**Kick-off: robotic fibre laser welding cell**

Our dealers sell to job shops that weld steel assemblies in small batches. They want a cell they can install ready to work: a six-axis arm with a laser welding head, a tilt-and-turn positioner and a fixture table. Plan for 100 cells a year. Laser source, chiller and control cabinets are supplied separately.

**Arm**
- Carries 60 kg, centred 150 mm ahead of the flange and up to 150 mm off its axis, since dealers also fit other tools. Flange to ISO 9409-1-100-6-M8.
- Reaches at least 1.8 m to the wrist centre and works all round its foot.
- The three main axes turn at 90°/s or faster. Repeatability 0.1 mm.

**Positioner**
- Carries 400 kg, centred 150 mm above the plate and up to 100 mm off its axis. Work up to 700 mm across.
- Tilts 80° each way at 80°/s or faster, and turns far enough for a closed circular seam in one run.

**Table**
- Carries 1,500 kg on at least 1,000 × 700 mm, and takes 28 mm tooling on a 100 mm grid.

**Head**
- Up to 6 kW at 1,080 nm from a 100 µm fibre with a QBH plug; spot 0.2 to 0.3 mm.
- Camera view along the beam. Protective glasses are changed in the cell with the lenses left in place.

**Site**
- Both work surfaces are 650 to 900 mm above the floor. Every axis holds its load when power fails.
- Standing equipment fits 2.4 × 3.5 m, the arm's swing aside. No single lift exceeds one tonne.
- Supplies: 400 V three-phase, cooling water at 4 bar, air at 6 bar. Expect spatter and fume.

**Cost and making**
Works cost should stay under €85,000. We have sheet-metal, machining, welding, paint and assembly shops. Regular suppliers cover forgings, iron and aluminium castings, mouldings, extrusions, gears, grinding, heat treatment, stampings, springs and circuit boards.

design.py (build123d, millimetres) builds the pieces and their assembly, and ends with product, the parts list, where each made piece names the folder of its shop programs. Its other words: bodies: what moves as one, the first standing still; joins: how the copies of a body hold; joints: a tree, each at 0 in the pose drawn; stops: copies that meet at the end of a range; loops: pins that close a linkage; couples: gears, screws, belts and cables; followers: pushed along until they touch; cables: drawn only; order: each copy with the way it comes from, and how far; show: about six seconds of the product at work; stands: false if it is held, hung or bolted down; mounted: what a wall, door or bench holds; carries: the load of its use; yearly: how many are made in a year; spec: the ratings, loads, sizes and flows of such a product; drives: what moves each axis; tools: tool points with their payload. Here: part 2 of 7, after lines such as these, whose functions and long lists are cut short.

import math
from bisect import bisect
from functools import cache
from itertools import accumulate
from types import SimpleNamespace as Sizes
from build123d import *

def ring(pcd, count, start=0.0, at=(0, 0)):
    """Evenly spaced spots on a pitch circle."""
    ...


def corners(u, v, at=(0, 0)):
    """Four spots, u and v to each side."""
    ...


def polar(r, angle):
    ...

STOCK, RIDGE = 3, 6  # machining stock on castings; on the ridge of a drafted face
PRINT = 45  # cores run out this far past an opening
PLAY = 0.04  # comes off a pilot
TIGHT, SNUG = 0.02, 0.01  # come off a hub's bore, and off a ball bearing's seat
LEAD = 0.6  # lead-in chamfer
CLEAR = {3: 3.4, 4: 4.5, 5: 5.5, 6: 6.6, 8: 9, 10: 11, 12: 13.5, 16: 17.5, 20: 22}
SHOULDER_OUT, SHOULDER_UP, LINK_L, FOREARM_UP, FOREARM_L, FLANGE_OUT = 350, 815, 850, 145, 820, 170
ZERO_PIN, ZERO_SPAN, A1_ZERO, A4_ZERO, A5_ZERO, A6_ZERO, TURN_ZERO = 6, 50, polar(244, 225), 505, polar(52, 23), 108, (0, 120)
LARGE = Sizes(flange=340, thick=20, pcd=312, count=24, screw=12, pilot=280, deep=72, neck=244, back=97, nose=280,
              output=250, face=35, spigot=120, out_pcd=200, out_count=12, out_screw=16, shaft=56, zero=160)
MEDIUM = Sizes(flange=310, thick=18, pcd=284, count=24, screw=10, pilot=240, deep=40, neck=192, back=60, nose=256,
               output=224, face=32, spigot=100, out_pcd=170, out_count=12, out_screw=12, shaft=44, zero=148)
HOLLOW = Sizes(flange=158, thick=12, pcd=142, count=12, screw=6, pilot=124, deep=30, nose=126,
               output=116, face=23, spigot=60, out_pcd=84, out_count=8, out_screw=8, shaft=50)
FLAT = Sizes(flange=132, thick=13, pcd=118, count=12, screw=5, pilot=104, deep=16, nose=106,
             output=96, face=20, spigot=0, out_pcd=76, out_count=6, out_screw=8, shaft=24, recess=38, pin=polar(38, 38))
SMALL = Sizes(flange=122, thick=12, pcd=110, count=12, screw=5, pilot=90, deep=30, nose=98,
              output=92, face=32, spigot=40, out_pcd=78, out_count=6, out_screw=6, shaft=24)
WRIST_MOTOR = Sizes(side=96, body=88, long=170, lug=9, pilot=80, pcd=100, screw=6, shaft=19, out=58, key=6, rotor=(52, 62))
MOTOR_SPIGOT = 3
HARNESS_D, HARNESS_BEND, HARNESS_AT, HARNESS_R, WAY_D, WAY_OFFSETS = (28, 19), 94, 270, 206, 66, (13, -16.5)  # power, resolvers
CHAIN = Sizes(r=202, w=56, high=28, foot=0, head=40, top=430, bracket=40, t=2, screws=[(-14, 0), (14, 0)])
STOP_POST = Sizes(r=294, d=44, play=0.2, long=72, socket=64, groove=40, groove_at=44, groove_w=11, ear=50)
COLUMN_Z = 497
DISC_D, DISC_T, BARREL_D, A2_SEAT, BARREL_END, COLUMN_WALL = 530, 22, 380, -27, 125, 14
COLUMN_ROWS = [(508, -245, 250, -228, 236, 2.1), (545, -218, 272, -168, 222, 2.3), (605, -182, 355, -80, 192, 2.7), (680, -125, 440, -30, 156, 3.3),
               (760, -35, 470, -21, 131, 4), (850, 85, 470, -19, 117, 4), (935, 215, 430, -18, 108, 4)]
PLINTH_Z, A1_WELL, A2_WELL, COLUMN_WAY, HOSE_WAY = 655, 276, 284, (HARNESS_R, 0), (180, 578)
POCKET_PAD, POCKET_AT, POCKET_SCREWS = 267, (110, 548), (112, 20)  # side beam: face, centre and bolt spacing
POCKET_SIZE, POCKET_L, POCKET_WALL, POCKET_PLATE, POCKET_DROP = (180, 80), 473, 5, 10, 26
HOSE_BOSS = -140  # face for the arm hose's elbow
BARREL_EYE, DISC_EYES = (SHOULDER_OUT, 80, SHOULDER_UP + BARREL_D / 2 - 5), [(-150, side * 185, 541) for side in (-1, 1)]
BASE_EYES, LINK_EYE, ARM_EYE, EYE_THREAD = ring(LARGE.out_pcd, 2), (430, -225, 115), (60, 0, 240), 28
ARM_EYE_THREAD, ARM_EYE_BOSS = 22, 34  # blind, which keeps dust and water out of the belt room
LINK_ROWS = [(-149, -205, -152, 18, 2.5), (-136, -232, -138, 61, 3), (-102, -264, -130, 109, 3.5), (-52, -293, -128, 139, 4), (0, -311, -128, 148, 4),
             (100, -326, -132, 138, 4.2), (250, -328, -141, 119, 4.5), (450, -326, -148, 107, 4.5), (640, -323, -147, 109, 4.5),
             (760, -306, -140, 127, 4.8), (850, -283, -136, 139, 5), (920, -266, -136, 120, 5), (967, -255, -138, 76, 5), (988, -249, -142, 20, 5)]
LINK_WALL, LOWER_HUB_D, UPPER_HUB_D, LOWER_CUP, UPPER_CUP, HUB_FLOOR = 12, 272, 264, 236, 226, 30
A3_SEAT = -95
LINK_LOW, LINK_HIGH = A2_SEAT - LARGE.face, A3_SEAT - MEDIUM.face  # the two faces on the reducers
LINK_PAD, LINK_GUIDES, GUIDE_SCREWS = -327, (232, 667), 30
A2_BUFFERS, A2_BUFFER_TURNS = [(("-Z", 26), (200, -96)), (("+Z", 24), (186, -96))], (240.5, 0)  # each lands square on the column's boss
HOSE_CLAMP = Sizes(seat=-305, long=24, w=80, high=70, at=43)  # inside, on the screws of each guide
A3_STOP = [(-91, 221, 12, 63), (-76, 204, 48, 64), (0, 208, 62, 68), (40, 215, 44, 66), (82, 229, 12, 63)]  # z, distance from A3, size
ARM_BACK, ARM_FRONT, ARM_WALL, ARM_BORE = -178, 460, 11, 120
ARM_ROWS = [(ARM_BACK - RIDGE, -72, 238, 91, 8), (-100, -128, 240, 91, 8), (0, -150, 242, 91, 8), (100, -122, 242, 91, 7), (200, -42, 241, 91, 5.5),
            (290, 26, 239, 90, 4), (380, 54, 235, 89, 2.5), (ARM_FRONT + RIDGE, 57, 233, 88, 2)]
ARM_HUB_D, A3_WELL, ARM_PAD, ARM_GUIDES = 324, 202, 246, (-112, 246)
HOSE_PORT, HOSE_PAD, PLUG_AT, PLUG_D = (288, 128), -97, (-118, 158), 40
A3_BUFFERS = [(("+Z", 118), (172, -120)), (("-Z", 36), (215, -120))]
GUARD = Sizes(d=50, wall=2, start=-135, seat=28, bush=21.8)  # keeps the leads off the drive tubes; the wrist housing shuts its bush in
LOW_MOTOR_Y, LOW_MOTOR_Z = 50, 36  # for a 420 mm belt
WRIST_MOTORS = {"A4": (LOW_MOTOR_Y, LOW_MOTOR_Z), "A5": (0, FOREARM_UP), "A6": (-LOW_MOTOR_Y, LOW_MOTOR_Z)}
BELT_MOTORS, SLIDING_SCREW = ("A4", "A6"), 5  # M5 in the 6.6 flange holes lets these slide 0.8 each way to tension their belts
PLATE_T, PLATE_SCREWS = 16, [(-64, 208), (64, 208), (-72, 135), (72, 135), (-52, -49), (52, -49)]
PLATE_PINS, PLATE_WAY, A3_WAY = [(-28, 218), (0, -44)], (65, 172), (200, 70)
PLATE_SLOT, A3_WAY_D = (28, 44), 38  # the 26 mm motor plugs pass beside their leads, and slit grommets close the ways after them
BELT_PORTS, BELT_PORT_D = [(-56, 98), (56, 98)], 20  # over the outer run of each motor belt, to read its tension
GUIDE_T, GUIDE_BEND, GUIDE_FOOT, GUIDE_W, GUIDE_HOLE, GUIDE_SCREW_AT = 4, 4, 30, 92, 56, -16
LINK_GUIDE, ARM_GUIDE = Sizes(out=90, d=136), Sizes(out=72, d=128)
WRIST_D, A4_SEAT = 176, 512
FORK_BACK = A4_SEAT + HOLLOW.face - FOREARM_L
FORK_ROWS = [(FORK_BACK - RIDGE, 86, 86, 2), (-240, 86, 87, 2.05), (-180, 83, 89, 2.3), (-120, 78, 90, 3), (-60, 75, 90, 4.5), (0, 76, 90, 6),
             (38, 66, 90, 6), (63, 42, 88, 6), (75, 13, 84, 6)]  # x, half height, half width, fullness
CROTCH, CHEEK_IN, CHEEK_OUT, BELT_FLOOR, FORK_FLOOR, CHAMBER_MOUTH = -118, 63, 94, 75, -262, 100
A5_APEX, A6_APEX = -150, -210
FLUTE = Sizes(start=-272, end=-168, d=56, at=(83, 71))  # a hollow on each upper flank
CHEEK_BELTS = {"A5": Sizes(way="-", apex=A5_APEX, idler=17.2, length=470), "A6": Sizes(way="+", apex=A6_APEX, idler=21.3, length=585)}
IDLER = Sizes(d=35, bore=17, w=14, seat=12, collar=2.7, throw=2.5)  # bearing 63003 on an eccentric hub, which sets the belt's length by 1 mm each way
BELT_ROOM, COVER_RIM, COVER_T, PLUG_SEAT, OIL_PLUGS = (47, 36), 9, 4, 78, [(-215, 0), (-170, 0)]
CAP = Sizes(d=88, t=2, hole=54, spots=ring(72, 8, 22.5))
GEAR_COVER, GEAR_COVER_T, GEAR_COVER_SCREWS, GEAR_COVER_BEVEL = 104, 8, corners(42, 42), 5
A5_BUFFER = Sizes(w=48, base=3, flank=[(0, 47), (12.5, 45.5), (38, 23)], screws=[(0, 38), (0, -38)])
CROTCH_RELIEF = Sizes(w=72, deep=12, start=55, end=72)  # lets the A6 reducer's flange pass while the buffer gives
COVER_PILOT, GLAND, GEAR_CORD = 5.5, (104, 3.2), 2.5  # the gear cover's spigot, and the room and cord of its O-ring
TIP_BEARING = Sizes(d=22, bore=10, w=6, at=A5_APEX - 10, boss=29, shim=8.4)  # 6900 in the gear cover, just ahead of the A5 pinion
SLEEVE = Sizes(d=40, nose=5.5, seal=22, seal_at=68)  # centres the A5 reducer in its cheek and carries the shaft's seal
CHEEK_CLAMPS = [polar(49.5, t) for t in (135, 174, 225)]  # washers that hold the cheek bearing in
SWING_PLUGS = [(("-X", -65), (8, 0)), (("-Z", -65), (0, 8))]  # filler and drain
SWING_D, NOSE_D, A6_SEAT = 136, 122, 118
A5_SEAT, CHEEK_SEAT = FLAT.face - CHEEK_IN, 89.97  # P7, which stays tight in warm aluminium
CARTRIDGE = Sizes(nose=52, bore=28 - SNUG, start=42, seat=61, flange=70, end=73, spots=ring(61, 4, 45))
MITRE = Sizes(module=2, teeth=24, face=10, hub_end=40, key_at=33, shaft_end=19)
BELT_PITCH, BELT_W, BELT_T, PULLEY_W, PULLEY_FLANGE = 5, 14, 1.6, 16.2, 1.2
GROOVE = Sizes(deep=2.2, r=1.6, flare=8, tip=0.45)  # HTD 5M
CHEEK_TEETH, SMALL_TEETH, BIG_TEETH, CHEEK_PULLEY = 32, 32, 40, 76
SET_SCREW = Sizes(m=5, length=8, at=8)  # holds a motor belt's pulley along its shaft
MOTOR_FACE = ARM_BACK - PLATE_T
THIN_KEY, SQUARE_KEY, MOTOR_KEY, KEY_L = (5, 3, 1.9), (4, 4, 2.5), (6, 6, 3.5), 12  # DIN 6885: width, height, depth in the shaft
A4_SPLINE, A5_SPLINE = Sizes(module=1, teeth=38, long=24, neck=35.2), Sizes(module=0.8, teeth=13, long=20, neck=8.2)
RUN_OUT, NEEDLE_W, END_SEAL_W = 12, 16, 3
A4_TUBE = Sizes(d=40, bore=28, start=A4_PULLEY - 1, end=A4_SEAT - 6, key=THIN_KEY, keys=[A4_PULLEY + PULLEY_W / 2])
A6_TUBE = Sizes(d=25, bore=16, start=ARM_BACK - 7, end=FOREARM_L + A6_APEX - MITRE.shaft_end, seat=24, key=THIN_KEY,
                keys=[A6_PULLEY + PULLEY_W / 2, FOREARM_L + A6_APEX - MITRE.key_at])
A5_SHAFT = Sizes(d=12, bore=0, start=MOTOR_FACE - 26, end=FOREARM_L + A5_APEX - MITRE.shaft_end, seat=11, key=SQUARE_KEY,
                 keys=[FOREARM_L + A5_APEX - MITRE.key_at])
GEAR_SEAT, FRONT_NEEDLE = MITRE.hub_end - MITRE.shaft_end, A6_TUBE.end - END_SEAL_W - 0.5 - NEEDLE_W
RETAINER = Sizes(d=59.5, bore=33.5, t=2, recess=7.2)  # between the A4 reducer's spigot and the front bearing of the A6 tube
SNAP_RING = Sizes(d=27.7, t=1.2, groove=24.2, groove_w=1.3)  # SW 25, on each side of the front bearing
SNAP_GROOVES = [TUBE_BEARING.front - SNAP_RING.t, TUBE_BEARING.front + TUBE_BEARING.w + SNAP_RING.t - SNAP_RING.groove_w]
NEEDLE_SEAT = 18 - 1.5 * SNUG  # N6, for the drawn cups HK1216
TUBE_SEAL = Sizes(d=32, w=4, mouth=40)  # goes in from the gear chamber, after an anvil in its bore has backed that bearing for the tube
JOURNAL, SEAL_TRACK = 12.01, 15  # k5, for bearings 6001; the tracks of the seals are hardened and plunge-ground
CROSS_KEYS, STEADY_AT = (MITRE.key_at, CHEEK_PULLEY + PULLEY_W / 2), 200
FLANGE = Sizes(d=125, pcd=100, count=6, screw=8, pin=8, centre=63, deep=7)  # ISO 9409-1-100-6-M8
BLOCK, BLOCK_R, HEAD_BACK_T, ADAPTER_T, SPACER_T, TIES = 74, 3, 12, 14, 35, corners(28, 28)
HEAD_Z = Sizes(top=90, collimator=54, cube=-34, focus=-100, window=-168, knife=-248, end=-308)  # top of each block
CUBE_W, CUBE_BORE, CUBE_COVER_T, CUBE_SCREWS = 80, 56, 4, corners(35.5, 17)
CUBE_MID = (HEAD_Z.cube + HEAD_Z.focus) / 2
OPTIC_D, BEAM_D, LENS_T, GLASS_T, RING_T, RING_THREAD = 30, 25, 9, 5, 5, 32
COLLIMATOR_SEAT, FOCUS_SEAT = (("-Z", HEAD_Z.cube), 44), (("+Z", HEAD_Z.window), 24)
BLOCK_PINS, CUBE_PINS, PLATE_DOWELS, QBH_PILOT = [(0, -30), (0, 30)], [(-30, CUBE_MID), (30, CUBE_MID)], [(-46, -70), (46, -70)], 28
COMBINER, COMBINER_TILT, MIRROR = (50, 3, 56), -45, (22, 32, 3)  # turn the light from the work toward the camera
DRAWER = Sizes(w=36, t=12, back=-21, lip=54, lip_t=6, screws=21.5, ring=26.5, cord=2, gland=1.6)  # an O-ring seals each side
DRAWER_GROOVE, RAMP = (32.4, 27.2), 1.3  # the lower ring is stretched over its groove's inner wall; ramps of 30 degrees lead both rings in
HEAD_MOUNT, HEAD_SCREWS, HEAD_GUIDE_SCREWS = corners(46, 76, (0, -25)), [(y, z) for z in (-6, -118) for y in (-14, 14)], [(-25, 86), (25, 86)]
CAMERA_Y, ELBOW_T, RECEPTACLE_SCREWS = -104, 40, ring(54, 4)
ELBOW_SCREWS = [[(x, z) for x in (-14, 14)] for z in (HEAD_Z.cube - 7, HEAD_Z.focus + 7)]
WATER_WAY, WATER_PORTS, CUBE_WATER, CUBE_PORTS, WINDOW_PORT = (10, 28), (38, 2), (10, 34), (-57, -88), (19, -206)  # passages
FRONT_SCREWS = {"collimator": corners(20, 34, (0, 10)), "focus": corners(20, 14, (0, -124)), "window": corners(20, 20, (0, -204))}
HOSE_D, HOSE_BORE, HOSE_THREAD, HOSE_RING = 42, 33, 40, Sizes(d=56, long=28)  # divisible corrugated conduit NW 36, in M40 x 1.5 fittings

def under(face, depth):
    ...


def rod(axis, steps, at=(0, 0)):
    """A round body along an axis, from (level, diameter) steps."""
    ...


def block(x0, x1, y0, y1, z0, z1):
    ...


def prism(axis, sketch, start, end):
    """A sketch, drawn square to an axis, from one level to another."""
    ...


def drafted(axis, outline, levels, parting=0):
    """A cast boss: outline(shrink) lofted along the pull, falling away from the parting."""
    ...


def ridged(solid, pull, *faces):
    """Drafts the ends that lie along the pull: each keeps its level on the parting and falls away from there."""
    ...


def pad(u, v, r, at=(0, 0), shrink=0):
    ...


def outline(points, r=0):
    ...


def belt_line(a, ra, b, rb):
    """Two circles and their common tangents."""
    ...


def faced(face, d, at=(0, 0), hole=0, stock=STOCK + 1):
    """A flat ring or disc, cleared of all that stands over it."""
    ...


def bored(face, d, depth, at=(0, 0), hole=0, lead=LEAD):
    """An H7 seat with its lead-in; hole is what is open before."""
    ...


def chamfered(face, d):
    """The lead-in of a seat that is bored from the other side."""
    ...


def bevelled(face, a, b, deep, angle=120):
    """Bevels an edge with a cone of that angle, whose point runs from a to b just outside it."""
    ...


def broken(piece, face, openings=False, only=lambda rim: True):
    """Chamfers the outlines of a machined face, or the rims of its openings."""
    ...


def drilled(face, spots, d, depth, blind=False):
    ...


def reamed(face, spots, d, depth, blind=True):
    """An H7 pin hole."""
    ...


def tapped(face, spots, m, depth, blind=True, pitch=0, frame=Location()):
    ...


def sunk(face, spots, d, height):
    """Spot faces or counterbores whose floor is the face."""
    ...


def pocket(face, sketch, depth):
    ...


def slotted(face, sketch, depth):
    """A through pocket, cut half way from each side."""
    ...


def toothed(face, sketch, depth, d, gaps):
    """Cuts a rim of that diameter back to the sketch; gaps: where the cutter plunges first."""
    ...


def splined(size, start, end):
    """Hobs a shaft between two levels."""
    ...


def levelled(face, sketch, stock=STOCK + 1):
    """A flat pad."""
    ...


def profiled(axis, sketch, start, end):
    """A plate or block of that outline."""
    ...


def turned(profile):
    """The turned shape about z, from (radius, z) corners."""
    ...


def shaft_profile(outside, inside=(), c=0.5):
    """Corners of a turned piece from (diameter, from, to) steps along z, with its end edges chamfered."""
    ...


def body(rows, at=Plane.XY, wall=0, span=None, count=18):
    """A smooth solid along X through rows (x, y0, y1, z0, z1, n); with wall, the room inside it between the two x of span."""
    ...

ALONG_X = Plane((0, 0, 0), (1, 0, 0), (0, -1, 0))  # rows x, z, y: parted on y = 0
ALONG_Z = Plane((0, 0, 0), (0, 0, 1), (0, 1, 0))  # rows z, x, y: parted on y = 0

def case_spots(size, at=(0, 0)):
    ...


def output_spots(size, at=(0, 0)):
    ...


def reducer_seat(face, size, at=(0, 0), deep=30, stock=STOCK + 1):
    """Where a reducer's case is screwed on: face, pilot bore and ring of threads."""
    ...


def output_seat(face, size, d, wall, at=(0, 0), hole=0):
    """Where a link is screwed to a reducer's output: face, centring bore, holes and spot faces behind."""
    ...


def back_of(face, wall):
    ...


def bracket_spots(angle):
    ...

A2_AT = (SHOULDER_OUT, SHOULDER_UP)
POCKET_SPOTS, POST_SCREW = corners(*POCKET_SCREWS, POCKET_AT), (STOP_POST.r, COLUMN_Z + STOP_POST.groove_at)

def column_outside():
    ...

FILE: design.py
@cache
def column_room():
    low, boss = COLUMN_Z - STOCK, COLUMN_Z + 34
    with BuildPart() as p:
        add(body(COLUMN_ROWS, ALONG_Z, COLUMN_WALL, (boss, 780)))
        add(block(150, 700, -200, A2_SEAT + 34, 600, 1100), mode=Mode.SUBTRACT)
        add(rod("Z", [(low - PRINT, LARGE.pilot - 2 * STOCK), (COLUMN_Z + 28, LARGE.pilot - 2 * STOCK), (COLUMN_Z + 28, LARGE.pilot + 8),
                      (COLUMN_Z + 85, LARGE.pilot + 8), (COLUMN_Z + 100, A1_WELL), (900, A1_WELL)]))
        add(prism("Y", pad(300, 260, 30, (A1_WELL / 2 - 180, PLINTH_Z + 130)), -140, 190))
        add(rod("Y", [(A2_SEAT - PRINT, LARGE.pilot - 2 * STOCK), (A2_SEAT + 28, LARGE.pilot - 2 * STOCK), (A2_SEAT + 28, LARGE.pilot + 8),
                      (A2_SEAT + 37, LARGE.pilot + 8),
                      (A2_SEAT + 37, BARREL_D - 46), (A2_SEAT + 45, BARREL_D - 30), (BARREL_END - 28, BARREL_D - 34),
                      (BARREL_END - 15, BARREL_D - 58), (BARREL_END - 14, A2_WELL), (BARREL_END + PRINT, A2_WELL)], A2_AT))
        add(rod("Z", [(low - 25, WAY_D), (boss + 10, WAY_D)], COLUMN_WAY))
        add(rod("Y", [(HOSE_BOSS + 24, 44), (-50, 48)], HOSE_WAY))
        add(prism("Y", pad(2 * POCKET_SCREWS[0] + 24, 64, 14, POCKET_AT), 176, POCKET_PAD - 28))
        add(prism("Y", pad(2 * POCKET_SCREWS[0] - 34, 60, 14, POCKET_AT), POCKET_PAD - 30, POCKET_PAD + PRINT))
        add([rod("Z", [(COLUMN_Z, 2 * STOP_POST.d - 8), (COLUMN_Z + STOP_POST.socket + 13, 2 * STOP_POST.d - 8)], (STOP_POST.r, 0)),
             *(rod("Z", [(z - EYE_THREAD - 12 * (z < PLINTH_Z), 40), (z + 10, 40)], (x, y)) for x, y, z in (BARREL_EYE, *DISC_EYES))],
            mode=Mode.SUBTRACT)
    return p.part


@cache
def post_socket():
    d = STOP_POST.d - 2 * STOCK
    return rod("Z", [(COLUMN_Z - RIDGE - PRINT, d), (COLUMN_Z + STOP_POST.socket - STOCK, d)], (STOP_POST.r, 0))


@cache
def make_column():
    with BuildPart() as p:
        add(column_outside())
        add([column_room(), post_socket()], mode=Mode.SUBTRACT)
        reducer_seat(("-Z", COLUMN_Z), LARGE, stock=11)
        faced(("-Z", COLUMN_Z), 84, (STOP_POST.r, 0), stock=11)
        bored(("-Z", COLUMN_Z), STOP_POST.d, STOP_POST.socket, (STOP_POST.r, 0), STOP_POST.d - 2 * STOCK, 1)
        tapped(("-Y", -STOP_POST.ear), [POST_SCREW], 10, STOP_POST.ear - STOP_POST.d / 2 + 2, blind=False)
        faced(("-Z", COLUMN_Z), 78, polar(CHAIN.r, CHAIN.head), stock=11)
        tapped(("-Z", COLUMN_Z), bracket_spots(CHAIN.head), 6, 12)
        faced(("-Y", HOSE_BOSS), 74, HOSE_WAY, stock=8)
        tapped(("-Y", HOSE_BOSS), [HOSE_WAY], HOSE_THREAD, 25, blind=False)
        x, y, z = BARREL_EYE
        pocket(("+Y", BARREL_END), pad(110, 24, 11, (x, z + 12)), BARREL_END - y + 22)
        tapped(("+Z", z), [(x, y)], 16, EYE_THREAD, blind=False)
        for (x, y, z), way in zip(DISC_EYES, ("-Y", "+Y")):
            pocket(under((way, y), -23), pad(76, 24, 11, (x, z + 12)), 43)
            tapped(("+Z", z), [(x, y)], 16, EYE_THREAD)
        reamed(("-Z", COLUMN_Z - RIDGE), [A1_ZERO], ZERO_PIN, DISC_T + 2 * RIDGE, blind=False)
        reducer_seat(("-Y", A2_SEAT), LARGE, A2_AT, stock=22)
        levelled(("+Y", POCKET_PAD), pad(2 * POCKET_SCREWS[0] + 60, 2 * POCKET_SCREWS[1] + 54, 12, POCKET_AT))
        tapped(("+Y", POCKET_PAD), POCKET_SPOTS, 12, 28, blind=False)
    return p.part


LINK_EARS = [(-LARGE.zero, LINK_LOW - 2, -1), (LINK_L + MEDIUM.zero, LINK_HIGH - 2, 1)]  # for the gauge pin: x, face, way out


def link_rows():
    return [(x, y0, y1, -half, half, n) for x, y0, y1, half, n in LINK_ROWS]


@cache
def link_outside():
    (_, (_, y)), (*eye, top) = A2_BUFFERS[0], LINK_EYE
    with BuildPart() as p:
        add(ridged(body(link_rows(), count=30), "Z", ("-X", LINK_ROWS[0][0] + 0.2), ("+X", LINK_ROWS[-1][0] - 0.2)))
        add(ridged(rod("Y", [(-200, LOWER_HUB_D + 10), (-120, LOWER_HUB_D), (LINK_LOW + 9, LOWER_HUB_D)]), "Z", ("+Y", LINK_LOW + RIDGE)))
        add(ridged(rod("Y", [(-200, UPPER_HUB_D), (LINK_HIGH + 9, UPPER_HUB_D)], (LINK_L, 0)), "Z", ("+Y", LINK_HIGH + RIDGE)))
        add(drafted("Z", lambda s: pad(76, 56, 10, (-54, y), s), (-212, -100), -100))  # lug of the forward buffer, drafted
        add(rod("Z", [(top - 30, 42), (top, 36)], eye))
        add(drafted("Z", lambda s: pad(110, 90, 10, (156, -115), s), (-22, 0, A2_BUFFERS[1][0][1])))  # lug of the rear buffer
        add(Solid.make_loft([pad(u, v, 5, (LINK_L - x, -141)).faces()[0].outer_wire().moved(Pos(0, 0, z)) for z, x, u, v in A3_STOP], ruled=True))
        for x, y, out in LINK_EARS:
            add(drafted("Z", lambda s: pad(48, 20, 6, (x - 14 * out, y - 10), s), (-14, 0, 14)))
        for x in LINK_GUIDES:
            add(drafted("Z", lambda s: pad(44, 26, 6, (x - 14, LINK_PAD + 8), s), (-GUIDE_SCREWS - 16, 0, GUIDE_SCREWS + 16)))
    return p.part


@cache
def link_room():
    cup = lambda d, floor, mouth: [(mouth - PRINT, d + 8), (floor - 12, d), (floor - 3, d - 5), (floor, d - 14)]
    with BuildPart() as p:
        add(body(link_rows(), wall=LINK_WALL, span=(50, LINK_L - 60)))
        for x, d, level, mouth in ((0, LOWER_CUP, LINK_LOW, -330), (LINK_L, UPPER_CUP, LINK_HIGH, -315)):
            floor = level - HUB_FLOOR - STOCK
            add(rod("Y", [(floor, d), (level, d)], (x, 0)), mode=Mode.SUBTRACT)  # the hub's floor is whole under its ring of screws
            add(rod("Y", [*cup(d, floor, mouth), (floor, 80), (level + PRINT, 80)], (x, 0)))
        c = HOSE_CLAMP
        add([prism("Y", pad(c.long + 12, c.w + 8, 8, (x + GUIDE_SCREW_AT, 0)), LINK_PAD, c.seat) for x in LINK_GUIDES], mode=Mode.SUBTRACT)
    return p.part


@cache
def make_link_arm():
    with BuildPart() as p:
        add(link_outside())
        add(link_room(), mode=Mode.SUBTRACT)
        for x, size, d, level in ((0, LARGE, LOWER_HUB_D, LINK_LOW), (LINK_L, MEDIUM, UPPER_HUB_D, LINK_HIGH)):
            output_seat(("+Y", level), size, d, HUB_FLOOR, (x, 0), 80)
        for x in LINK_GUIDES:
            levelled(("-Y", LINK_PAD), pad(56, 2 * GUIDE_SCREWS + 44, 11, (x - 14, 0)), 7)
            drilled(("-Y", LINK_PAD), [(x + GUIDE_SCREW_AT, side * GUIDE_SCREWS) for side in (-1, 1)], CLEAR[6], HOSE_CLAMP.seat - LINK_PAD)
        (_, seat), (r, y) = A2_BUFFERS[0]
        pocket(("+Y", y + 30), Rot(0, 0, A2_BUFFER_TURNS[0]) * pad(80, 44, 11, (r - 2, seat - 22)), 59)
        for (face, at), turn in zip(A2_BUFFERS, A2_BUFFER_TURNS):
            tapped(face, [at], 8, 14, frame=Rot(0, -turn, 0))
        tapped(("+Z", LINK_EYE[2]), [LINK_EYE[:2]], 12, 22, blind=False)
        for x, y, _ in LINK_EARS:
            reamed(("+Y", y), [(x, 0)], ZERO_PIN, 20, blind=False)
    return p.part


def arm_rows():
    return [(x, z0, z1, -half, half, n) for x, z0, z1, half, n in ARM_ROWS]


@cache
def arm_outside():
    ((_, z), (x, y)), ((_, low), (ahead, _)) = A3_BUFFERS
    with BuildPart() as p:
        add(ridged(body(arm_rows(), ALONG_X), "Y", ("-X", ARM_BACK - RIDGE + 0.5), ("+X", ARM_FRONT + RIDGE - 0.5)))
        add(rod("Y", [(A3_SEAT - STOCK, ARM_HUB_D - 10), (A3_SEAT + 3, ARM_HUB_D - 5), (0, ARM_HUB_D), (84, ARM_HUB_D - 5), (94, ARM_HUB_D - 24)]))
        add(drafted("Y", lambda s: pad(58, 34, 8, (x + 8, z - 14), s), (y - 22, -60), -60))
        add(drafted("Y", lambda s: pad(52, 29, 6, (ahead, low + 10.5), s), (y - 22, -60), -60))
        add(rod("Y", [(HOSE_PAD - STOCK, 58), (-60, 66)], HOSE_PORT))
        add(rod("Y", [(A3_SEAT - STOCK, PLUG_D + 14), (-70, PLUG_D + 20)], PLUG_AT))
        for x in ARM_GUIDES:
            add(drafted("Y", lambda s: pad(42, 26, 6, (x - 15, ARM_PAD - 8), s), (-GUIDE_SCREWS - 22, 0, GUIDE_SCREWS + 22)))
    return p.part


@cache
def arm_well():
    """The room for the A3 reducer and, from the far side, its motor."""
    return rod("Y", [(A3_SEAT - PRINT, MEDIUM.pilot - 2 * STOCK), (A3_SEAT + 26, MEDIUM.pilot - 2 * STOCK), (A3_SEAT + 26, MEDIUM.pilot + 8),
                     (A3_SEAT + MEDIUM.deep + 4, MEDIUM.pilot + 8),
                     (A3_SEAT + MEDIUM.deep + 9, A3_WELL), (94 + PRINT, A3_WELL + 4)])


@cache
def belt_window():
    return outline([(-LOW_MOTOR_Y - 31, 4), (LOW_MOTOR_Y + 31, 4), (LOW_MOTOR_Y + 31, 56), (36, FOREARM_UP + 40), (-36, FOREARM_UP + 40),
                    (-LOW_MOTOR_Y - 31, 56)], 22)


@cache
def arm_room():
    with BuildPart() as p:
        add(body(arm_rows(), ALONG_X, ARM_WALL, (ARM_BACK + 21, ARM_FRONT - 26)))
        add(rod("Y", [(-120, ARM_HUB_D - 16), (A3_SEAT + 29, ARM_HUB_D - 16), (A3_SEAT + MEDIUM.deep + 6, MEDIUM.pilot + 32),
                      (A3_SEAT + MEDIUM.deep + 20, A3_WELL + 22), (120, A3_WELL + 26)]), mode=Mode.SUBTRACT)
        add(rod("X", [(ARM_FRONT - 40, ARM_BORE - 2 * STOCK), (ARM_FRONT + PRINT, ARM_BORE - 2 * STOCK)], (0, FOREARM_UP)))
        way = pad(PLATE_SLOT[0] + 22, PLATE_SLOT[1] + 2, 14, (PLATE_WAY[0] - 10, PLATE_WAY[1]))
        add([prism("X", opening, ARM_BACK - PRINT, ARM_BACK + 44) for opening in (belt_window(), way)])
        add(rod("Z", [(ARM_EYE[2] - ARM_EYE_BOSS, 30), (ARM_EYE[2], 34)], ARM_EYE[:2]), mode=Mode.SUBTRACT)
    return p.part


@cache
def make_arm_housing():
    back, front, axis = ("-X", ARM_BACK), ("+X", ARM_FRONT), (0, FOREARM_UP)
    with BuildPart() as p:
        add(arm_outside())
        add([arm_room(), arm_well()], mode=Mode.SUBTRACT)
        reducer_seat(("-Y", A3_SEAT), MEDIUM, deep=28)
        faced(("-Y", HOSE_PAD), 66, HOSE_PORT)
        tapped(("-Y", HOSE_PAD), [HOSE_PORT], HOSE_THREAD, 26, blind=False)
        faced(("-Y", A3_SEAT), PLUG_D + 20, PLUG_AT)
        bored(("-Y", A3_SEAT), PLUG_D, 22, PLUG_AT)
        faced(front, 190, axis, ARM_BORE - 2 * STOCK, RIDGE + 1)
        bored(front, ARM_BORE, GUARD.seat, axis, ARM_BORE - 2 * STOCK)
        tapped(front, case_spots(HOLLOW, axis), HOLLOW.screw, 18)
        levelled(back, pad(210, 340, 30, (0, 83)), RIDGE + 1)
        tapped(back, PLATE_SCREWS, 8, 16)
        reamed(back, PLATE_PINS, 6, 10)
        drilled(("+Y", ARM_ROWS[0][3] + 1), [A3_WAY], A3_WAY_D, ARM_WALL + 5)
        faced(("+Z", ARM_EYE[2]), 36, ARM_EYE[:2])
        tapped(("+Z", ARM_EYE[2]), [ARM_EYE[:2]], 12, ARM_EYE_THREAD)
        (top, (x, y)), ((_, low), (ahead, _)) = A3_BUFFERS
        levelled(top, pad(78, 56, 11, (x + 8, y - 4)))
        pocket(("-Y", y - 23), pad(78, 24, 11, (ahead, low - 12)), 46)
        for face, at in A3_BUFFERS:
            tapped(face, [at], 8, 14)
        for x in ARM_GUIDES:
            levelled(("+Z", ARM_PAD), pad(54, 2 * GUIDE_SCREWS + 56, 11, (x - 15, 0)), 7)
            tapped(("+Z", ARM_PAD), [(x + GUIDE_SCREW_AT, side * GUIDE_SCREWS) for side in (-1, 1)], 6, 20, blind=False)
        for face in (back, ("+Z", ARM_PAD), ("-Y", A3_SEAT), ("-Y", HOSE_PAD)):
            broken(p, face, only=lambda rim: rim.length > math.pi * PLUG_D)
    return p.part


@cache
def make_guard_tube():
    with BuildPart() as p:
        with BuildSketch():
            Circle(GUARD.d / 2)
            Circle(GUARD.d / 2 - GUARD.wall, mode=Mode.SUBTRACT)
        extrude(amount=ARM_FRONT - GUARD.seat + GUARD.bush - GUARD.start)
    return p.part


@cache
def make_guard_bush():
    with BuildPart() as p:
        turned(shaft_profile([(ARM_BORE + 3 * TIGHT, 0, GUARD.bush)], [(GUARD.d + 0.2, 0, GUARD.bush)], 1))
    return p.part


def guide_outline(size, foot):
    """A guide's upright: a disc on a straight web, from the level foot."""
    with BuildSketch() as s:
        with Locations((0, size.out)):
            Circle(size.d / 2)
        Polygon((-GUIDE_W / 2, foot), (GUIDE_W / 2, foot), (GUIDE_W / 2, size.out), (-GUIDE_W / 2, size.out), align=None)
        with Locations((0, foot + 8)):
            Rectangle(400, 400, align=(Align.CENTER, Align.MAX), mode=Mode.SUBTRACT)
        with Locations((0, foot)):
            Rectangle(GUIDE_W, 9, align=(Align.CENTER, Align.MIN))
        with Locations((0, size.out)):
            Circle(GUIDE_HOLE / 2, mode=Mode.SUBTRACT)
    return s.sketch


def bend(axis, centre, r, t, quarter, start, end):
    """A right-angle bend in sheet about a line along the axis; quarter: the signs of the side that it lies on."""
    with BuildSketch() as s:
        with Locations(centre):
            Circle(r + t)
            Circle(r, mode=Mode.SUBTRACT)
            Rectangle(r + t, r + t, align=tuple(Align.MIN if q > 0 else Align.MAX for q in quarter), mode=Mode.INTERSECT)
    return prism(axis, s.sketch, start, end)


def guide(size):
    with BuildPart() as p:
        add(block(-GUIDE_FOOT, -GUIDE_BEND, -GUIDE_W / 2, GUIDE_W / 2, 0, GUIDE_T))
        add(bend("Y", (-GUIDE_BEND, GUIDE_BEND + GUIDE_T), GUIDE_BEND, GUIDE_T, (1, -1), -GUIDE_W / 2, GUIDE_W / 2))
        add(prism("X", guide_outline(size, GUIDE_BEND + GUIDE_T), 0, GUIDE_T))
        with Locations(*[(GUIDE_SCREW_AT, side * GUIDE_SCREWS) for side in (-1, 1)]):
            Hole(CLEAR[6] / 2)
    return p.part


@cache
def make_link_guide():
    return guide(LINK_GUIDE)


@cache
def make_arm_guide():
    return guide(ARM_GUIDE)


BEAM_LATCHES = (50, POCKET_L - 50)


@cache
def make_side_beam():
    with BuildPart() as p:
        with BuildSketch():
            RectangleRounded(*POCKET_SIZE, 2 * POCKET_WALL)
            RectangleRounded(*(v - 2 * POCKET_WALL for v in POCKET_SIZE), POCKET_WALL, mode=Mode.SUBTRACT)
        extrude(amount=POCKET_L)
        tapped(("+X", POCKET_SIZE[0] / 2), [(y, z) for z in BEAM_LATCHES for y in (-8, 22)], 5, POCKET_WALL, blind=False)
    return p.part


def plate(sketch, t):
    with BuildPart() as p:
        profiled("Z", sketch, 0, t)
    return p.part


def pierced(sketch, *patterns):
    """A sketch with round holes, from (diameter, spots)."""
    with BuildSketch() as s:
        add(sketch)
        for d, spots in patterns:
            with Locations(*spots):
                Circle(d / 2, mode=Mode.SUBTRACT)
    return s.sketch


def washer(d, bore):
    with BuildSketch() as s:
        Circle(d / 2)
        Circle(bore / 2, mode=Mode.SUBTRACT)
    return s.sketch


@cache
def make_beam_flange():
    return plate(pierced(pad(2 * POCKET_SCREWS[0] + 44, 112, 8), (CLEAR[12], corners(*POCKET_SCREWS, (0, -POCKET_DROP + 10))), (40, [(0, 0)])),
                 POCKET_PLATE)


@cache
def make_beam_end():
    return plate(pad(POCKET_SIZE[0] + 20, POCKET_SIZE[1] + 24, 6), POCKET_PLATE)


# ================================================================ Wrist and its drive train
def keyway_depth(bore, key):
    return bore / 2 + key[1] - key[2] + 0.2


def keyway(bore, key, start, end):
    """A hub's keyway, toward +x."""
    return block(0, keyway_depth(bore, key), -key[0] / 2, key[0] / 2, start, end)


def key_seat(d, key, level):
    with BuildSketch() as s:
        with Locations((0, level)):
            SlotOverall(KEY_L, key[0], rotation=90)
    pocket(("+X", d / 2 + 0.1), s.sketch, key[2] + 0.1)


def plate_slot(grow=0):
    with BuildSketch(mode=Mode.PRIVATE) as s:
        SlotOverall(PLATE_SLOT[1] + 2 * grow, PLATE_SLOT[0] + 2 * grow, rotation=90)
    return s.sketch


@cache
def make_motor_plate():
    back, front, (y, z) = ("-X", MOTOR_FACE), ("+X", ARM_BACK), WRIST_MOTORS["A5"]
    (y0, z0), (y1, z1) = PLATE_PINS
    with BuildSketch() as blank:
        add(outline([(-68, -58), (68, -58), (102, -18), (102, 88), (88, 104), (88, 232), (-88, 232), (-88, 104), (-102, 88), (-102, -18)], 14))
        with Locations(PLATE_WAY):
            add(plate_slot(), mode=Mode.SUBTRACT)
    with BuildSketch() as pin_slot:
        with Locations((y1, z1)):
            SlotOverall(10, 6 + PLAY, rotation=math.degrees(math.atan2(z1 - z0, y1 - y0)))
    with BuildPart() as p:
        profiled("X", blank.sketch, MOTOR_FACE, ARM_BACK)
        for face in (back, front):
            broken(p, face)
            broken(p, face, openings=True)
        for name, at in WRIST_MOTORS.items():
            slides = name in BELT_MOTORS
            bored(back, WRIST_MOTOR.pilot + 2 * slides, MOTOR_SPIGOT + 1, at)
            bored(under(back, MOTOR_SPIGOT + 1), 60 if slides else 32, PLATE_T - MOTOR_SPIGOT - 1, at, lead=0)
            tapped(back, ring(WRIST_MOTOR.pcd, 4, 45, at), SLIDING_SCREW if slides else WRIST_MOTOR.screw, PLATE_T, blind=False)
        drilled(back, PLATE_SCREWS, CLEAR[8], PLATE_T)
        reamed(back, PLATE_PINS[:1], 6, PLATE_T, blind=False)
        pocket(front, pin_slot.sketch, 12)
        drilled(back, BELT_PORTS, BELT_PORT_D, PLATE_T)
        bored(front, 37 - SNUG, 7, (y, z), 32)  # bearing 6805
    return p.part


@cache
def make_a4_tube():
    """Ground tube, with the seat of a needle bearing HK2516 at the rear and a spline in front."""
    t, s = A4_TUBE, A4_SPLINE
    teeth, seat = t.end - s.long, t.start + NEEDLE_W
    with BuildPart() as p:
        turned(shaft_profile([(t.d, t.start, teeth - RUN_OUT), (s.neck, teeth - RUN_OUT, teeth), (t.d, teeth, t.end)],
                             [(32 - 2 * TIGHT, t.start, seat), (t.bore, seat, t.end)], LEAD))
        splined(s, teeth, t.end)
        key_seat(t.d, t.key, t.keys[0])
    return p.part


@cache
def make_a6_tube():
    """Ground tube, with a shoulder for its gear's thrust, grooves for two snap rings, seats for two needle bearings HK1216 and one for a seal."""
    t, seat = A6_TUBE, NEEDLE_SEAT
    with BuildPart() as p:
        turned(shaft_profile([(t.d, t.start, t.end - GEAR_SEAT), (t.seat, t.end - GEAR_SEAT, t.end)],
                             [(seat, t.start, t.start + NEEDLE_W), (t.bore, t.start + NEEDLE_W, FRONT_NEEDLE), (seat, FRONT_NEEDLE, t.end)], 0.3))
        add([tube(SNAP_RING.d, SNAP_RING.groove, z, z + SNAP_RING.groove_w) for z in SNAP_GROOVES], mode=Mode.SUBTRACT)
        for d, z in zip((t.d, t.seat), t.keys):
            key_seat(d, t.key, z)
    return p.part


@cache
def make_a5_shaft():
    """Hardened and ground, with a spline for its motor, a shoulder for its gear's thrust and a journal past the gear."""
    t, s, b = A5_SHAFT, A5_SPLINE, TIP_BEARING
    teeth = t.start + s.long
    with BuildPart() as p:
        turned(shaft_profile([(t.d, t.start, teeth), (s.neck, teeth, teeth + RUN_OUT), (t.d, teeth + RUN_OUT, t.end - GEAR_SEAT),
                              (t.seat, t.end - GEAR_SEAT, t.end), (b.bore + SNUG, t.end, FOREARM_L + b.at + b.w + 1)], c=0.3))
        splined(s, t.start, teeth)
        key_seat(t.seat, t.key, t.keys[0])
    return p.part


@cache
def make_bearing_retainer():
    return plate(washer(RETAINER.d, RETAINER.bore), RETAINER.t)


@cache
def make_steady_bush():
    with BuildPart() as p:
        turned(shaft_profile([(A6_TUBE.bore - 0.4, 0, 16)], [(A5_SHAFT.d - 0.09, 0, 16)], 0.3))
    return p.part


def pulley_radius(teeth):
    return round(teeth * BELT_PITCH / math.pi / 2 - 0.57, 2)


def pulley_outline(teeth):
    """Round-bottomed gaps that flare outward to rounded tips."""
    r, g = pulley_radius(teeth), GROOVE
    centre, (along, across) = r - g.deep + g.r, polar(1, g.flare)
    root = Vector(centre - g.r * across, g.r * along)
    with BuildSketch() as gap:
        with BuildLine():
            ThreePointArc(root, (centre - g.r, 0), (root.X, -root.Y))
            Polyline((root.X, -root.Y), (root.X + 3 * along, -root.Y - 3 * across), (root.X + 3 * along, root.Y + 3 * across), root)
        make_face()
    with BuildSketch() as s:
        Circle(r)
        with PolarLocations(0, teeth):
            add(gap.sketch, mode=Mode.SUBTRACT)
        fillet([v for v in s.vertices() if math.hypot(v.X, v.Y) > r - 0.01], g.tip)
    return s.sketch

def pulley(teeth, bore, key, set_screw=False):
    r, rim = pulley_radius(teeth), pulley_outline(teeth)
    with BuildPart() as p:
        turned(shaft_profile([(2 * r + 7, 0, PULLEY_FLANGE), (2 * r, PULLEY_FLANGE, PULLEY_W)], [(bore, 0, PULLEY_W)], 0.3))
        toothed(("+Z", PULLEY_W), rim, PULLEY_W - PULLEY_FLANGE, 2 * r, ring(2 * (r - GROOVE.deep + GROOVE.r), teeth))
        add(keyway(bore, key, 0, PULLEY_W), mode=Mode.SUBTRACT)
        if set_screw:
            tapped(("-X", -r), [(0, SET_SCREW.at)], SET_SCREW.m, r - bore / 2 + 0.5, blind=False)
    return p.part


PULLEYS = {"Motor pulley": (SMALL_TEETH, WRIST_MOTOR.shaft - TIGHT, MOTOR_KEY), "A4 pulley": (BIG_TEETH, A4_TUBE.d - TIGHT, THIN_KEY),
           "A6 pulley": (BIG_TEETH, A6_TUBE.d - TIGHT, THIN_KEY), "Cheek pulley": (CHEEK_TEETH, A5_SHAFT.d - TIGHT, SQUARE_KEY)}


@cache
def make_motor_pulley():
    return pulley(*PULLEYS["Motor pulley"], set_screw=True)


@cache
def make_a4_pulley():
    return pulley(*PULLEYS["A4 pulley"], set_screw=True)


@cache
def make_a6_pulley():
    return pulley(*PULLEYS["A6 pulley"], set_screw=True)


@cache
def make_cheek_pulley():
    return pulley(*PULLEYS["Cheek pulley"])


@cache
def make_wrist_housing():
    end = FOREARM_L + FORK_BACK - 2
    with BuildPart() as p:
        turned(shaft_profile([(ARM_BORE - 2.5 * PLAY, ARM_FRONT - 6, ARM_FRONT), (WRIST_D, ARM_FRONT, end)],
                             [(ARM_BORE - 14, ARM_FRONT - 6, A4_SEAT - HOLLOW.deep - 2), (HOLLOW.pilot, A4_SEAT - HOLLOW.deep - 2, A4_SEAT),
                              (HOLLOW.flange + 3, A4_SEAT, end)], 1))
        drilled(("+Z", A4_SEAT), case_spots(HOLLOW), CLEAR[HOLLOW.screw], A4_SEAT - ARM_FRONT)
        reamed(("-Y", -WRIST_D / 2), [(0, A4_ZERO)], ZERO_PIN, 8)
    return p.part


def cheek_face(belt, level):
    return belt.way + "Y", float(belt.way + "1") * level


def cheek_outline(apex, grow=0):
    return belt_line((0, 0), BELT_ROOM[0] + grow, (apex, 0), BELT_ROOM[1] + grow)


def cover_screws(apex):
    front, rear = (r + 4.7 for r in BELT_ROOM)
    return [*(polar(front, t) for t in (-92, -46, 0, 46, 92)), *((apex + u, v) for u, v in (polar(rear, t) for t in (120, 240))),
            *((apex / 2, side * (front + rear) / 2) for side in (-1, 1))]


@cache
def fork_outside():
    reach = CHEEK_OUT + STOCK
    with BuildPart() as p:
        add(ridged(body([(x, -h, h, -w, w, n) for x, h, w, n in FORK_ROWS], ALONG_X, count=16), "Y", ("-X", FORK_BACK - RIDGE + 0.5),
                   ("+X", FORK_ROWS[-1][0] - 0.2)))
        for side in (-1, 1):
            add(rod("X", [(FLUTE.start, FLUTE.d - 16), (FLUTE.start + 14, FLUTE.d), (FLUTE.end - 14, FLUTE.d), (FLUTE.end, FLUTE.d - 16)],
                    (side * FLUTE.at[0], FLUTE.at[1])), mode=Mode.SUBTRACT)
        for belt in CHEEK_BELTS.values():  # the belt rooms are cast in
            floor, rim, mouth = (cheek_face(belt, y)[1] for y in (BELT_FLOOR + STOCK, reach, reach + 1))
            add(drafted("Y", lambda s: cheek_outline(belt.apex, COVER_RIM + 3.5 - s), (0, rim)))
            add(drafted("Y", lambda s: cheek_outline(belt.apex, s - STOCK - 1), (floor, mouth), floor), mode=Mode.SUBTRACT)
    return p.part


@cache
def fork_room():
    """The gear chamber, and the gap between the cheeks."""
    with BuildPart() as p:
        add(prism("X", pad(106, 126, 46), FORK_FLOOR + STOCK, CROTCH - 14))
        add(rod("X", [(FORK_BACK - PRINT, 26), (FORK_FLOOR + 9, 26), (FORK_FLOOR + 9, CHAMBER_MOUTH - 2 * STOCK),
                      (CROTCH + 9, CHAMBER_MOUTH - 2 * STOCK)]))
        add(prism("Z", pad(240, 2 * (CHEEK_IN - STOCK), 12, (CROTCH + STOCK + 120, 0)), -110, 110))
        r = CROTCH_RELIEF
        for side in (-1, 1):
            edge = [(CROTCH + 20, r.start), (CROTCH + STOCK, r.start), (CROTCH - r.deep, r.end), (CROTCH - r.deep, 110), (CROTCH + 20, 110)]
            add(prism("Y", outline([(x, side * z) for x, z in edge][::-side]), -r.w / 2, r.w / 2))
    return p.part


@cache
def make_fork():
    back, floor, crotch, near, far = ("-X", FORK_BACK), ("+X", FORK_FLOOR), ("+X", CROTCH), ("-Y", -BELT_FLOOR), ("+Y", BELT_FLOOR)
    with BuildPart() as p:
        add(fork_outside())
        add(fork_room(), mode=Mode.SUBTRACT)
        slotted(("+Z", 84), pad(240, 2 * CHEEK_IN, 11, (CROTCH + 120, 0)), 168)
        faced(back, 2 * FORK_ROWS[0][1] + 8, hole=26, stock=RIDGE + 1)
        bored(back, HOLLOW.spigot, RETAINER.recess, hole=26)
        bored(under(back, RETAINER.recess), 37 - 3 * SNUG, 7, hole=26)  # bearing 6805; P7, which stays tight in warm aluminium
        bored(under(back, RETAINER.recess + 7), TUBE_SEAL.d, FORK_FLOOR - FORK_BACK - RETAINER.recess - 7 + STOCK, hole=26, lead=0)
        drilled(back, output_spots(HOLLOW), CLEAR[HOLLOW.out_screw], FORK_FLOOR - FORK_BACK + STOCK)
        sunk(floor, output_spots(HOLLOW), 14, STOCK + 1)
        bored(under(floor, -STOCK - 1), TUBE_SEAL.mouth, STOCK + 1, hole=TUBE_SEAL.d, lead=0)
        chamfered(floor, TUBE_SEAL.d)
        bored(crotch, *GLAND, hole=CHAMBER_MOUTH - 2 * STOCK, lead=0)
        bored(under(crotch, GLAND[1]), CHAMBER_MOUTH, 12, hole=CHAMBER_MOUTH - 2 * STOCK, lead=0)
        tapped(crotch, GEAR_COVER_SCREWS, 4, 10)
        for belt in CHEEK_BELTS.values():
            side, apex = lambda level: cheek_face(belt, level), belt.apex
            levelled(side(CHEEK_OUT), cheek_outline(apex, COVER_RIM + 6))
            pocket(side(CHEEK_OUT), cheek_outline(apex), CHEEK_OUT - BELT_FLOOR)
            broken(p, side(CHEEK_OUT))
            bored(side(BELT_FLOOR), CARTRIDGE.flange + 1, BELT_FLOOR - CARTRIDGE.seat, (apex, 0), lead=0)
            bored(side(CARTRIDGE.seat), CARTRIDGE.nose, 20, (apex, 0))
            tapped(side(CARTRIDGE.seat), [(apex + u, v) for u, v in CARTRIDGE.spots], 4, 7)
            tapped(side(CHEEK_OUT), cover_screws(apex), 4, 8)
            tapped(side(BELT_FLOOR), [(apex / 2 + IDLER.throw, -side(belt.idler)[1])], 6, BELT_FLOOR - CHEEK_IN + STOCK + 1, blind=False)
        bored(near, SLEEVE.d, BELT_FLOOR - CHEEK_IN)
        drilled(near, output_spots(FLAT), CLEAR[FLAT.out_screw], BELT_FLOOR - CHEEK_IN)
        reamed(near, [FLAT.pin], 8, BELT_FLOOR - CHEEK_IN, blind=False)
        bored(far, CHEEK_SEAT, BELT_FLOOR - CHEEK_IN - 2)  # bearing 6814
        tapped(far, CHEEK_CLAMPS, 4, 7)
        reamed(("+Y", CHEEK_OUT), [A5_ZERO], ZERO_PIN, CHEEK_OUT - CHEEK_IN, blind=False)
        reamed(("-Z", -FORK_ROWS[0][1]), [(A4_ZERO + ZERO_SPAN - FOREARM_L, 0)], ZERO_PIN, 8)
        bored(("+Y", CHEEK_IN + 2), 85, 2, lead=0)
        sunk(("+Z", PLUG_SEAT), OIL_PLUGS, 22, 10)
        tapped(("+Z", PLUG_SEAT), OIL_PLUGS, 12, 17, blind=False, pitch=1.5)
    return p.part


def cheek_cover(apex):
    top = ("+Z", COVER_T)
    with BuildPart() as p:
        profiled("Z", cheek_outline(apex, COVER_RIM), 0, COVER_T)
        broken(p, top)
        bored(top, CAP.hole, COVER_T, lead=0)
        tapped(top, CAP.spots, 4, COVER_T, blind=False)
        pocket(top, belt_line((-90, 0), 16, (apex, 0), 16), 1.2)
        drilled(top, cover_screws(apex), CLEAR[4], COVER_T)
    return p.part


@cache
def make_a5_cheek_cover():
    return cheek_cover(A5_APEX)


@cache
def make_a6_cheek_cover():
    return cheek_cover(A6_APEX)


@cache
def make_idler_hub():
    high = IDLER.collar + IDLER.seat
    with BuildPart() as p:
        turned(shaft_profile([(22, 0, IDLER.collar), (IDLER.bore + SNUG, IDLER.collar, high)]))
        drilled(("+Z", high), [(IDLER.throw, 0)], CLEAR[6], high)
        drilled(("+Z", high), [(-5.5, 0)], 3, 6, blind=True)  # for the pin that turns it
    return p.part


@cache
def make_cheek_cap():
    with BuildSketch() as disc:
        Circle(CAP.d / 2)
    return plate(pierced(disc.sketch, (CLEAR[4], CAP.spots)), CAP.t)


@cache
def make_gear_cover():
    """Closes the gear chamber, and carries the tip of the A5 shaft on a boss."""
    b, top = TIP_BEARING, ("+Z", GEAR_COVER_T)
    end, around = ("-Z", b.at - CROTCH), lambda d: pierced(pad(GEAR_COVER + 44, GEAR_COVER + 44, 12), (d, [(0, 0)]))
    boss, pilot = around(b.boss), around(CHAMBER_MOUTH - PLAY)
    with BuildPart() as p:
        profiled("Z", pad(GEAR_COVER, GEAR_COVER, 10), end[1], GEAR_COVER_T)
        pocket(end, boss, -end[1] - COVER_PILOT)
        pocket(("-Z", -COVER_PILOT), pilot, COVER_PILOT)
        broken(p, ("-Z", -COVER_PILOT))  # leads the spigot into the O-ring, which lies ready in the fork
        bored(end, b.d - TIGHT, b.w)
        bored(under(end, b.w), b.d - 4, 3, lead=0)
        drilled(top, GEAR_COVER_SCREWS, CLEAR[4], GEAR_COVER_T)
        tapped(top, A5_BUFFER.screws, 8, GEAR_COVER_T + COVER_PILOT, blind=False)
        for side in (-1, 1):
            bevelled(top, *((u, side * (GEAR_COVER / 2 + 1)) for u in (-GEAR_COVER / 2, GEAR_COVER / 2)), GEAR_COVER_BEVEL + 1, 90)
    return p.part


@cache
def make_centring_sleeve():
    s, start = SLEEVE, CHEEK_IN - SLEEVE.nose
    with BuildPart() as p:
        turned(shaft_profile([(FLAT.recess - PLAY / 2, start, CHEEK_IN), (s.d + 2 * TIGHT, CHEEK_IN, BELT_FLOOR)],
                             [(FLAT.shaft + 2, start, s.seal_at - 2), (s.seal - 4, s.seal_at - 2, s.seal_at), (s.seal, s.seal_at, BELT_FLOOR)]))
    return p.part


@cache
def swing_outside():
    far, ridge = CARTRIDGE.seat, STOCK + 0.8
    with BuildPart() as p:
        add(ridged(rod("Y", [(A5_SEAT - 5, SWING_D), (far - 6, SWING_D), (far + 6, SWING_D - 18)]), "Z", ("-Y", A5_SEAT - ridge),
                   ("+Y", far + ridge)))
        add(ridged(rod("X", [(30, 84), (88, NOSE_D), (A6_SEAT + 5, NOSE_D)]), "Z", ("+X", A6_SEAT + ridge)))
    return p.part


@cache
def swing_room():
    with BuildPart() as p:
        add(rod("Y", [(A5_SEAT - PRINT, FLAT.pilot - 2 * STOCK), (A5_SEAT + FLAT.deep + 1, FLAT.pilot - 2 * STOCK), (A5_SEAT + FLAT.deep + 4, 92),
                      (38, 92), (44, 80),
                      (44, CARTRIDGE.nose - 2 * STOCK), (CARTRIDGE.seat + PRINT, CARTRIDGE.nose - 2 * STOCK)]))
        add(rod("X", [(20, 56), (A6_SEAT - SMALL.deep - 12, 62), (A6_SEAT - SMALL.deep - 1, SMALL.pilot - 2 * STOCK),
                      (A6_SEAT + PRINT, SMALL.pilot - 2 * STOCK)]))
    return p.part


@cache
def make_swing_body():
    near, far, front = ("-Y", A5_SEAT), ("+Y", CARTRIDGE.seat), ("+X", A6_SEAT)
    with BuildPart() as p:
        add(swing_outside())
        add(swing_room(), mode=Mode.SUBTRACT)
        for face, size, d, stock in ((near, FLAT, SWING_D + 4, 14), (front, SMALL, NOSE_D + 6, 4)):
            faced(face, d, hole=size.pilot - 2 * STOCK, stock=stock)
            bored(face, size.pilot, size.deep + 0.5, hole=size.pilot - 2 * STOCK)
            tapped(face, case_spots(size), size.screw, 10)
        faced(far, SWING_D + 4, hole=CARTRIDGE.nose - 2 * STOCK)
        bored(back_of(far, 20), CARTRIDGE.nose, 20.5, hole=CARTRIDGE.nose - 2 * STOCK, lead=0)  # in line with the reducer's seat
        chamfered(far, CARTRIDGE.nose)
        tapped(far, CARTRIDGE.spots, 4, 7)
        reamed(far, [A5_ZERO], ZERO_PIN, 8)
        reamed(("-Z", -NOSE_D / 2), [(A6_ZERO, 0)], ZERO_PIN, 8)
        for face, at in SWING_PLUGS:
            sunk(face, [at], 20, 4)
            tapped(face, [at], 12, 21, blind=False, pitch=1.5)
    return p.part


@cache
def make_cartridge():
    c = CARTRIDGE
    with BuildPart() as p:
        turned(shaft_profile([(c.nose - PLAY, c.start, c.seat), (c.flange, c.seat, c.end)],
                             [(c.bore, c.start, c.start + 8), (24, c.start + 8, c.end - 8), (c.bore, c.end - 8, c.end)]))  # bearings 6001
        drilled(("+Z", c.end), c.spots, CLEAR[4], c.end - c.seat)
    return p.part


@cache
def make_cross_shaft():
    c, d = CARTRIDGE, JOURNAL
    with BuildPart() as p:
        turned(shaft_profile([(d, MITRE.shaft_end, c.start + 8), (SEAL_TRACK, c.start + 8, c.end - 8), (d, c.end - 8, CHEEK_PULLEY + PULLEY_W)]))
        for z in CROSS_KEYS:
            key_seat(A5_SHAFT.d, SQUARE_KEY, z)
    return p.part


FLANGE_SPOTS, FLANGE_PIN = ring(FLANGE.pcd, FLANGE.count, 30), (FLANGE.pcd / 2, 0)
FLANGE_T = FLANGE_OUT - A6_SEAT - SMALL.face


@cache
def make_tool_flange():
    top = ("+Z", FLANGE_T)
    with BuildPart() as p:
        turned(shaft_profile([(FLANGE.d, 0, FLANGE_T)],
                             [(SMALL.spigot, 0, FLANGE_T - FLANGE.deep), (FLANGE.centre, FLANGE_T - FLANGE.deep, FLANGE_T)], 0.8))
        tapped(top, FLANGE_SPOTS, FLANGE.screw, FLANGE_T, blind=False)
        reamed(top, [FLANGE_PIN], FLANGE.pin, 10)
        reamed(("-X", -FLANGE.d / 2), [(0, A6_ZERO + ZERO_SPAN - A6_SEAT - SMALL.face)], ZERO_PIN, 7)
        drilled(top, output_spots(SMALL), CLEAR[SMALL.out_screw], FLANGE_T)
        sunk(under(top, 8), output_spots(SMALL), 11, 8)
    return p.part


# ================================================================ Welding head
HALF = BLOCK / 2
HEAD_BACK, ADAPTER_BACK = -HALF - HEAD_BACK_T, -HALF - HEAD_BACK_T - ADAPTER_T


def head_block(top, bottom, w=BLOCK):
    """A block of the stack, with dowel holes toward its neighbours."""
    profiled("Z", pad(BLOCK, w, BLOCK_R), bottom, top)
    bored(("+Z", top), BEAM_D, top - bottom, lead=0)
    for face in (("+Z", top), ("-Z", bottom)):
        if face[1] not in (HEAD_Z.top, HEAD_Z.knife):
            reamed(face, BLOCK_PINS, 4, 6.5)


def lens_seat(face, deep):
    tapped(face, [(0, 0)], RING_THREAD, deep, pitch=1)
    bored(under(face, deep + 3), OPTIC_D + 0.1, LENS_T - 4, hole=BEAM_D, lead=0)


def water_way(top, at, side, ports):
    """A drilling from above, plugged, with two ports in the +y side."""
    drilled(("+Z", top), [at], 5, top - ports[1] + 3, blind=True)
    tapped(("+Z", top), [at], 6, 9)
    tapped(("+Y", side), [(at[0], z) for z in ports], 8, 6)


def ramps(face, front, bore):
    """Eases the edge and the rim that a drawer's O-ring slides over."""
    bevelled(face, *((front + 0.5, side * (DRAWER.w / 2 - 3.3)) for side in (-1, 1)), RAMP)
    chamfered(face, bore)


def drawer_slot(bottom):
    pocket(("-Z", bottom), pad(HALF + 12 - DRAWER.back, DRAWER.w, 6, ((HALF + 12 + DRAWER.back) / 2, 0)), DRAWER.t)
    ramps(("-Z", bottom + DRAWER.t), HALF, BEAM_D)
    tapped(("+X", HALF), [(side * DRAWER.screws, bottom + DRAWER.t / 2) for side in (-1, 1)], 3, 7)


def tie_holes(face, length, recess=0):
    drilled(face, TIES, CLEAR[6], length)
    if recess:
        sunk(under(face, recess), TIES, 11, recess)


@cache
def make_fibre_block():
    top, bottom = HEAD_Z.top, HEAD_Z.collimator
    with BuildPart() as p:
        head_block(top, bottom)
        tie_holes(("+Z", top), top - bottom, 7)
        tapped(("+Z", top), RECEPTACLE_SCREWS, 4, 8)
        bored(("+Z", top), QBH_PILOT, 5, hole=BEAM_D)
        drawer_slot(bottom)
    return p.part


@cache
def make_collimator_block():
    top, bottom = HEAD_Z.collimator, HEAD_Z.cube
    with BuildPart() as p:
        head_block(top, bottom)
        lens_seat(*COLLIMATOR_SEAT)
        ramps(("+Z", top), HALF, BEAM_D)
        for face in (("+Z", top), ("-Z", bottom)):
            tie_holes(face, (top - bottom) / 2)
        water_way(top, WATER_WAY, HALF, WATER_PORTS)
        tapped(("+X", HALF), FRONT_SCREWS["collimator"], 4, 7)
        tapped(("-X", -HALF), HEAD_SCREWS[:2], 6, 14)
    return p.part


@cache
def make_splitter_cube():
    top, bottom, side = HEAD_Z.cube, HEAD_Z.focus, ("-Y", -CUBE_W / 2)
    with BuildPart() as p:
        head_block(top, bottom, CUBE_W)
        tapped(("+Z", top), TIES, 6, 15)
        tapped(("-Z", bottom), TIES, 6, 15)
        bored(("+X", HALF), CUBE_BORE, HALF + 25, (0, CUBE_MID))
        tapped(("+X", HALF), [(y, CUBE_MID + z) for y, z in CUBE_SCREWS], 3, 7)
        drilled(side, [(0, CUBE_MID)], 16, 16)
        tapped(side, ELBOW_SCREWS[0] + ELBOW_SCREWS[1], 4, 8)
        water_way(top, CUBE_WATER, CUBE_W / 2, CUBE_PORTS)  # cools the wall that takes the combiner's stray light
        reamed(("-X", -HALF), CUBE_PINS, 6, 8)
    return p.part


@cache
def make_cube_cover():
    back = ("-Z", -8)
    with BuildSketch() as rim:
        add(pad(CUBE_W + 24, CUBE_W + 16, 8))
        Circle((CUBE_BORE - PLAY) / 2, mode=Mode.SUBTRACT)
    with BuildSketch() as slot:
        SlotOverall(COMBINER[0] + 3.4, COMBINER[1] + 0.1, rotation=COMBINER_TILT)
    with BuildPart() as p:
        profiled("Z", pad(CUBE_W, HEAD_Z.cube - HEAD_Z.focus, 3), -8, CUBE_COVER_T)
        pocket(back, rim.sketch, 8)
        pocket(back, slot.sketch, 5)
        drilled(("-Z", 0), CUBE_SCREWS, CLEAR[3], CUBE_COVER_T)
    return p.part
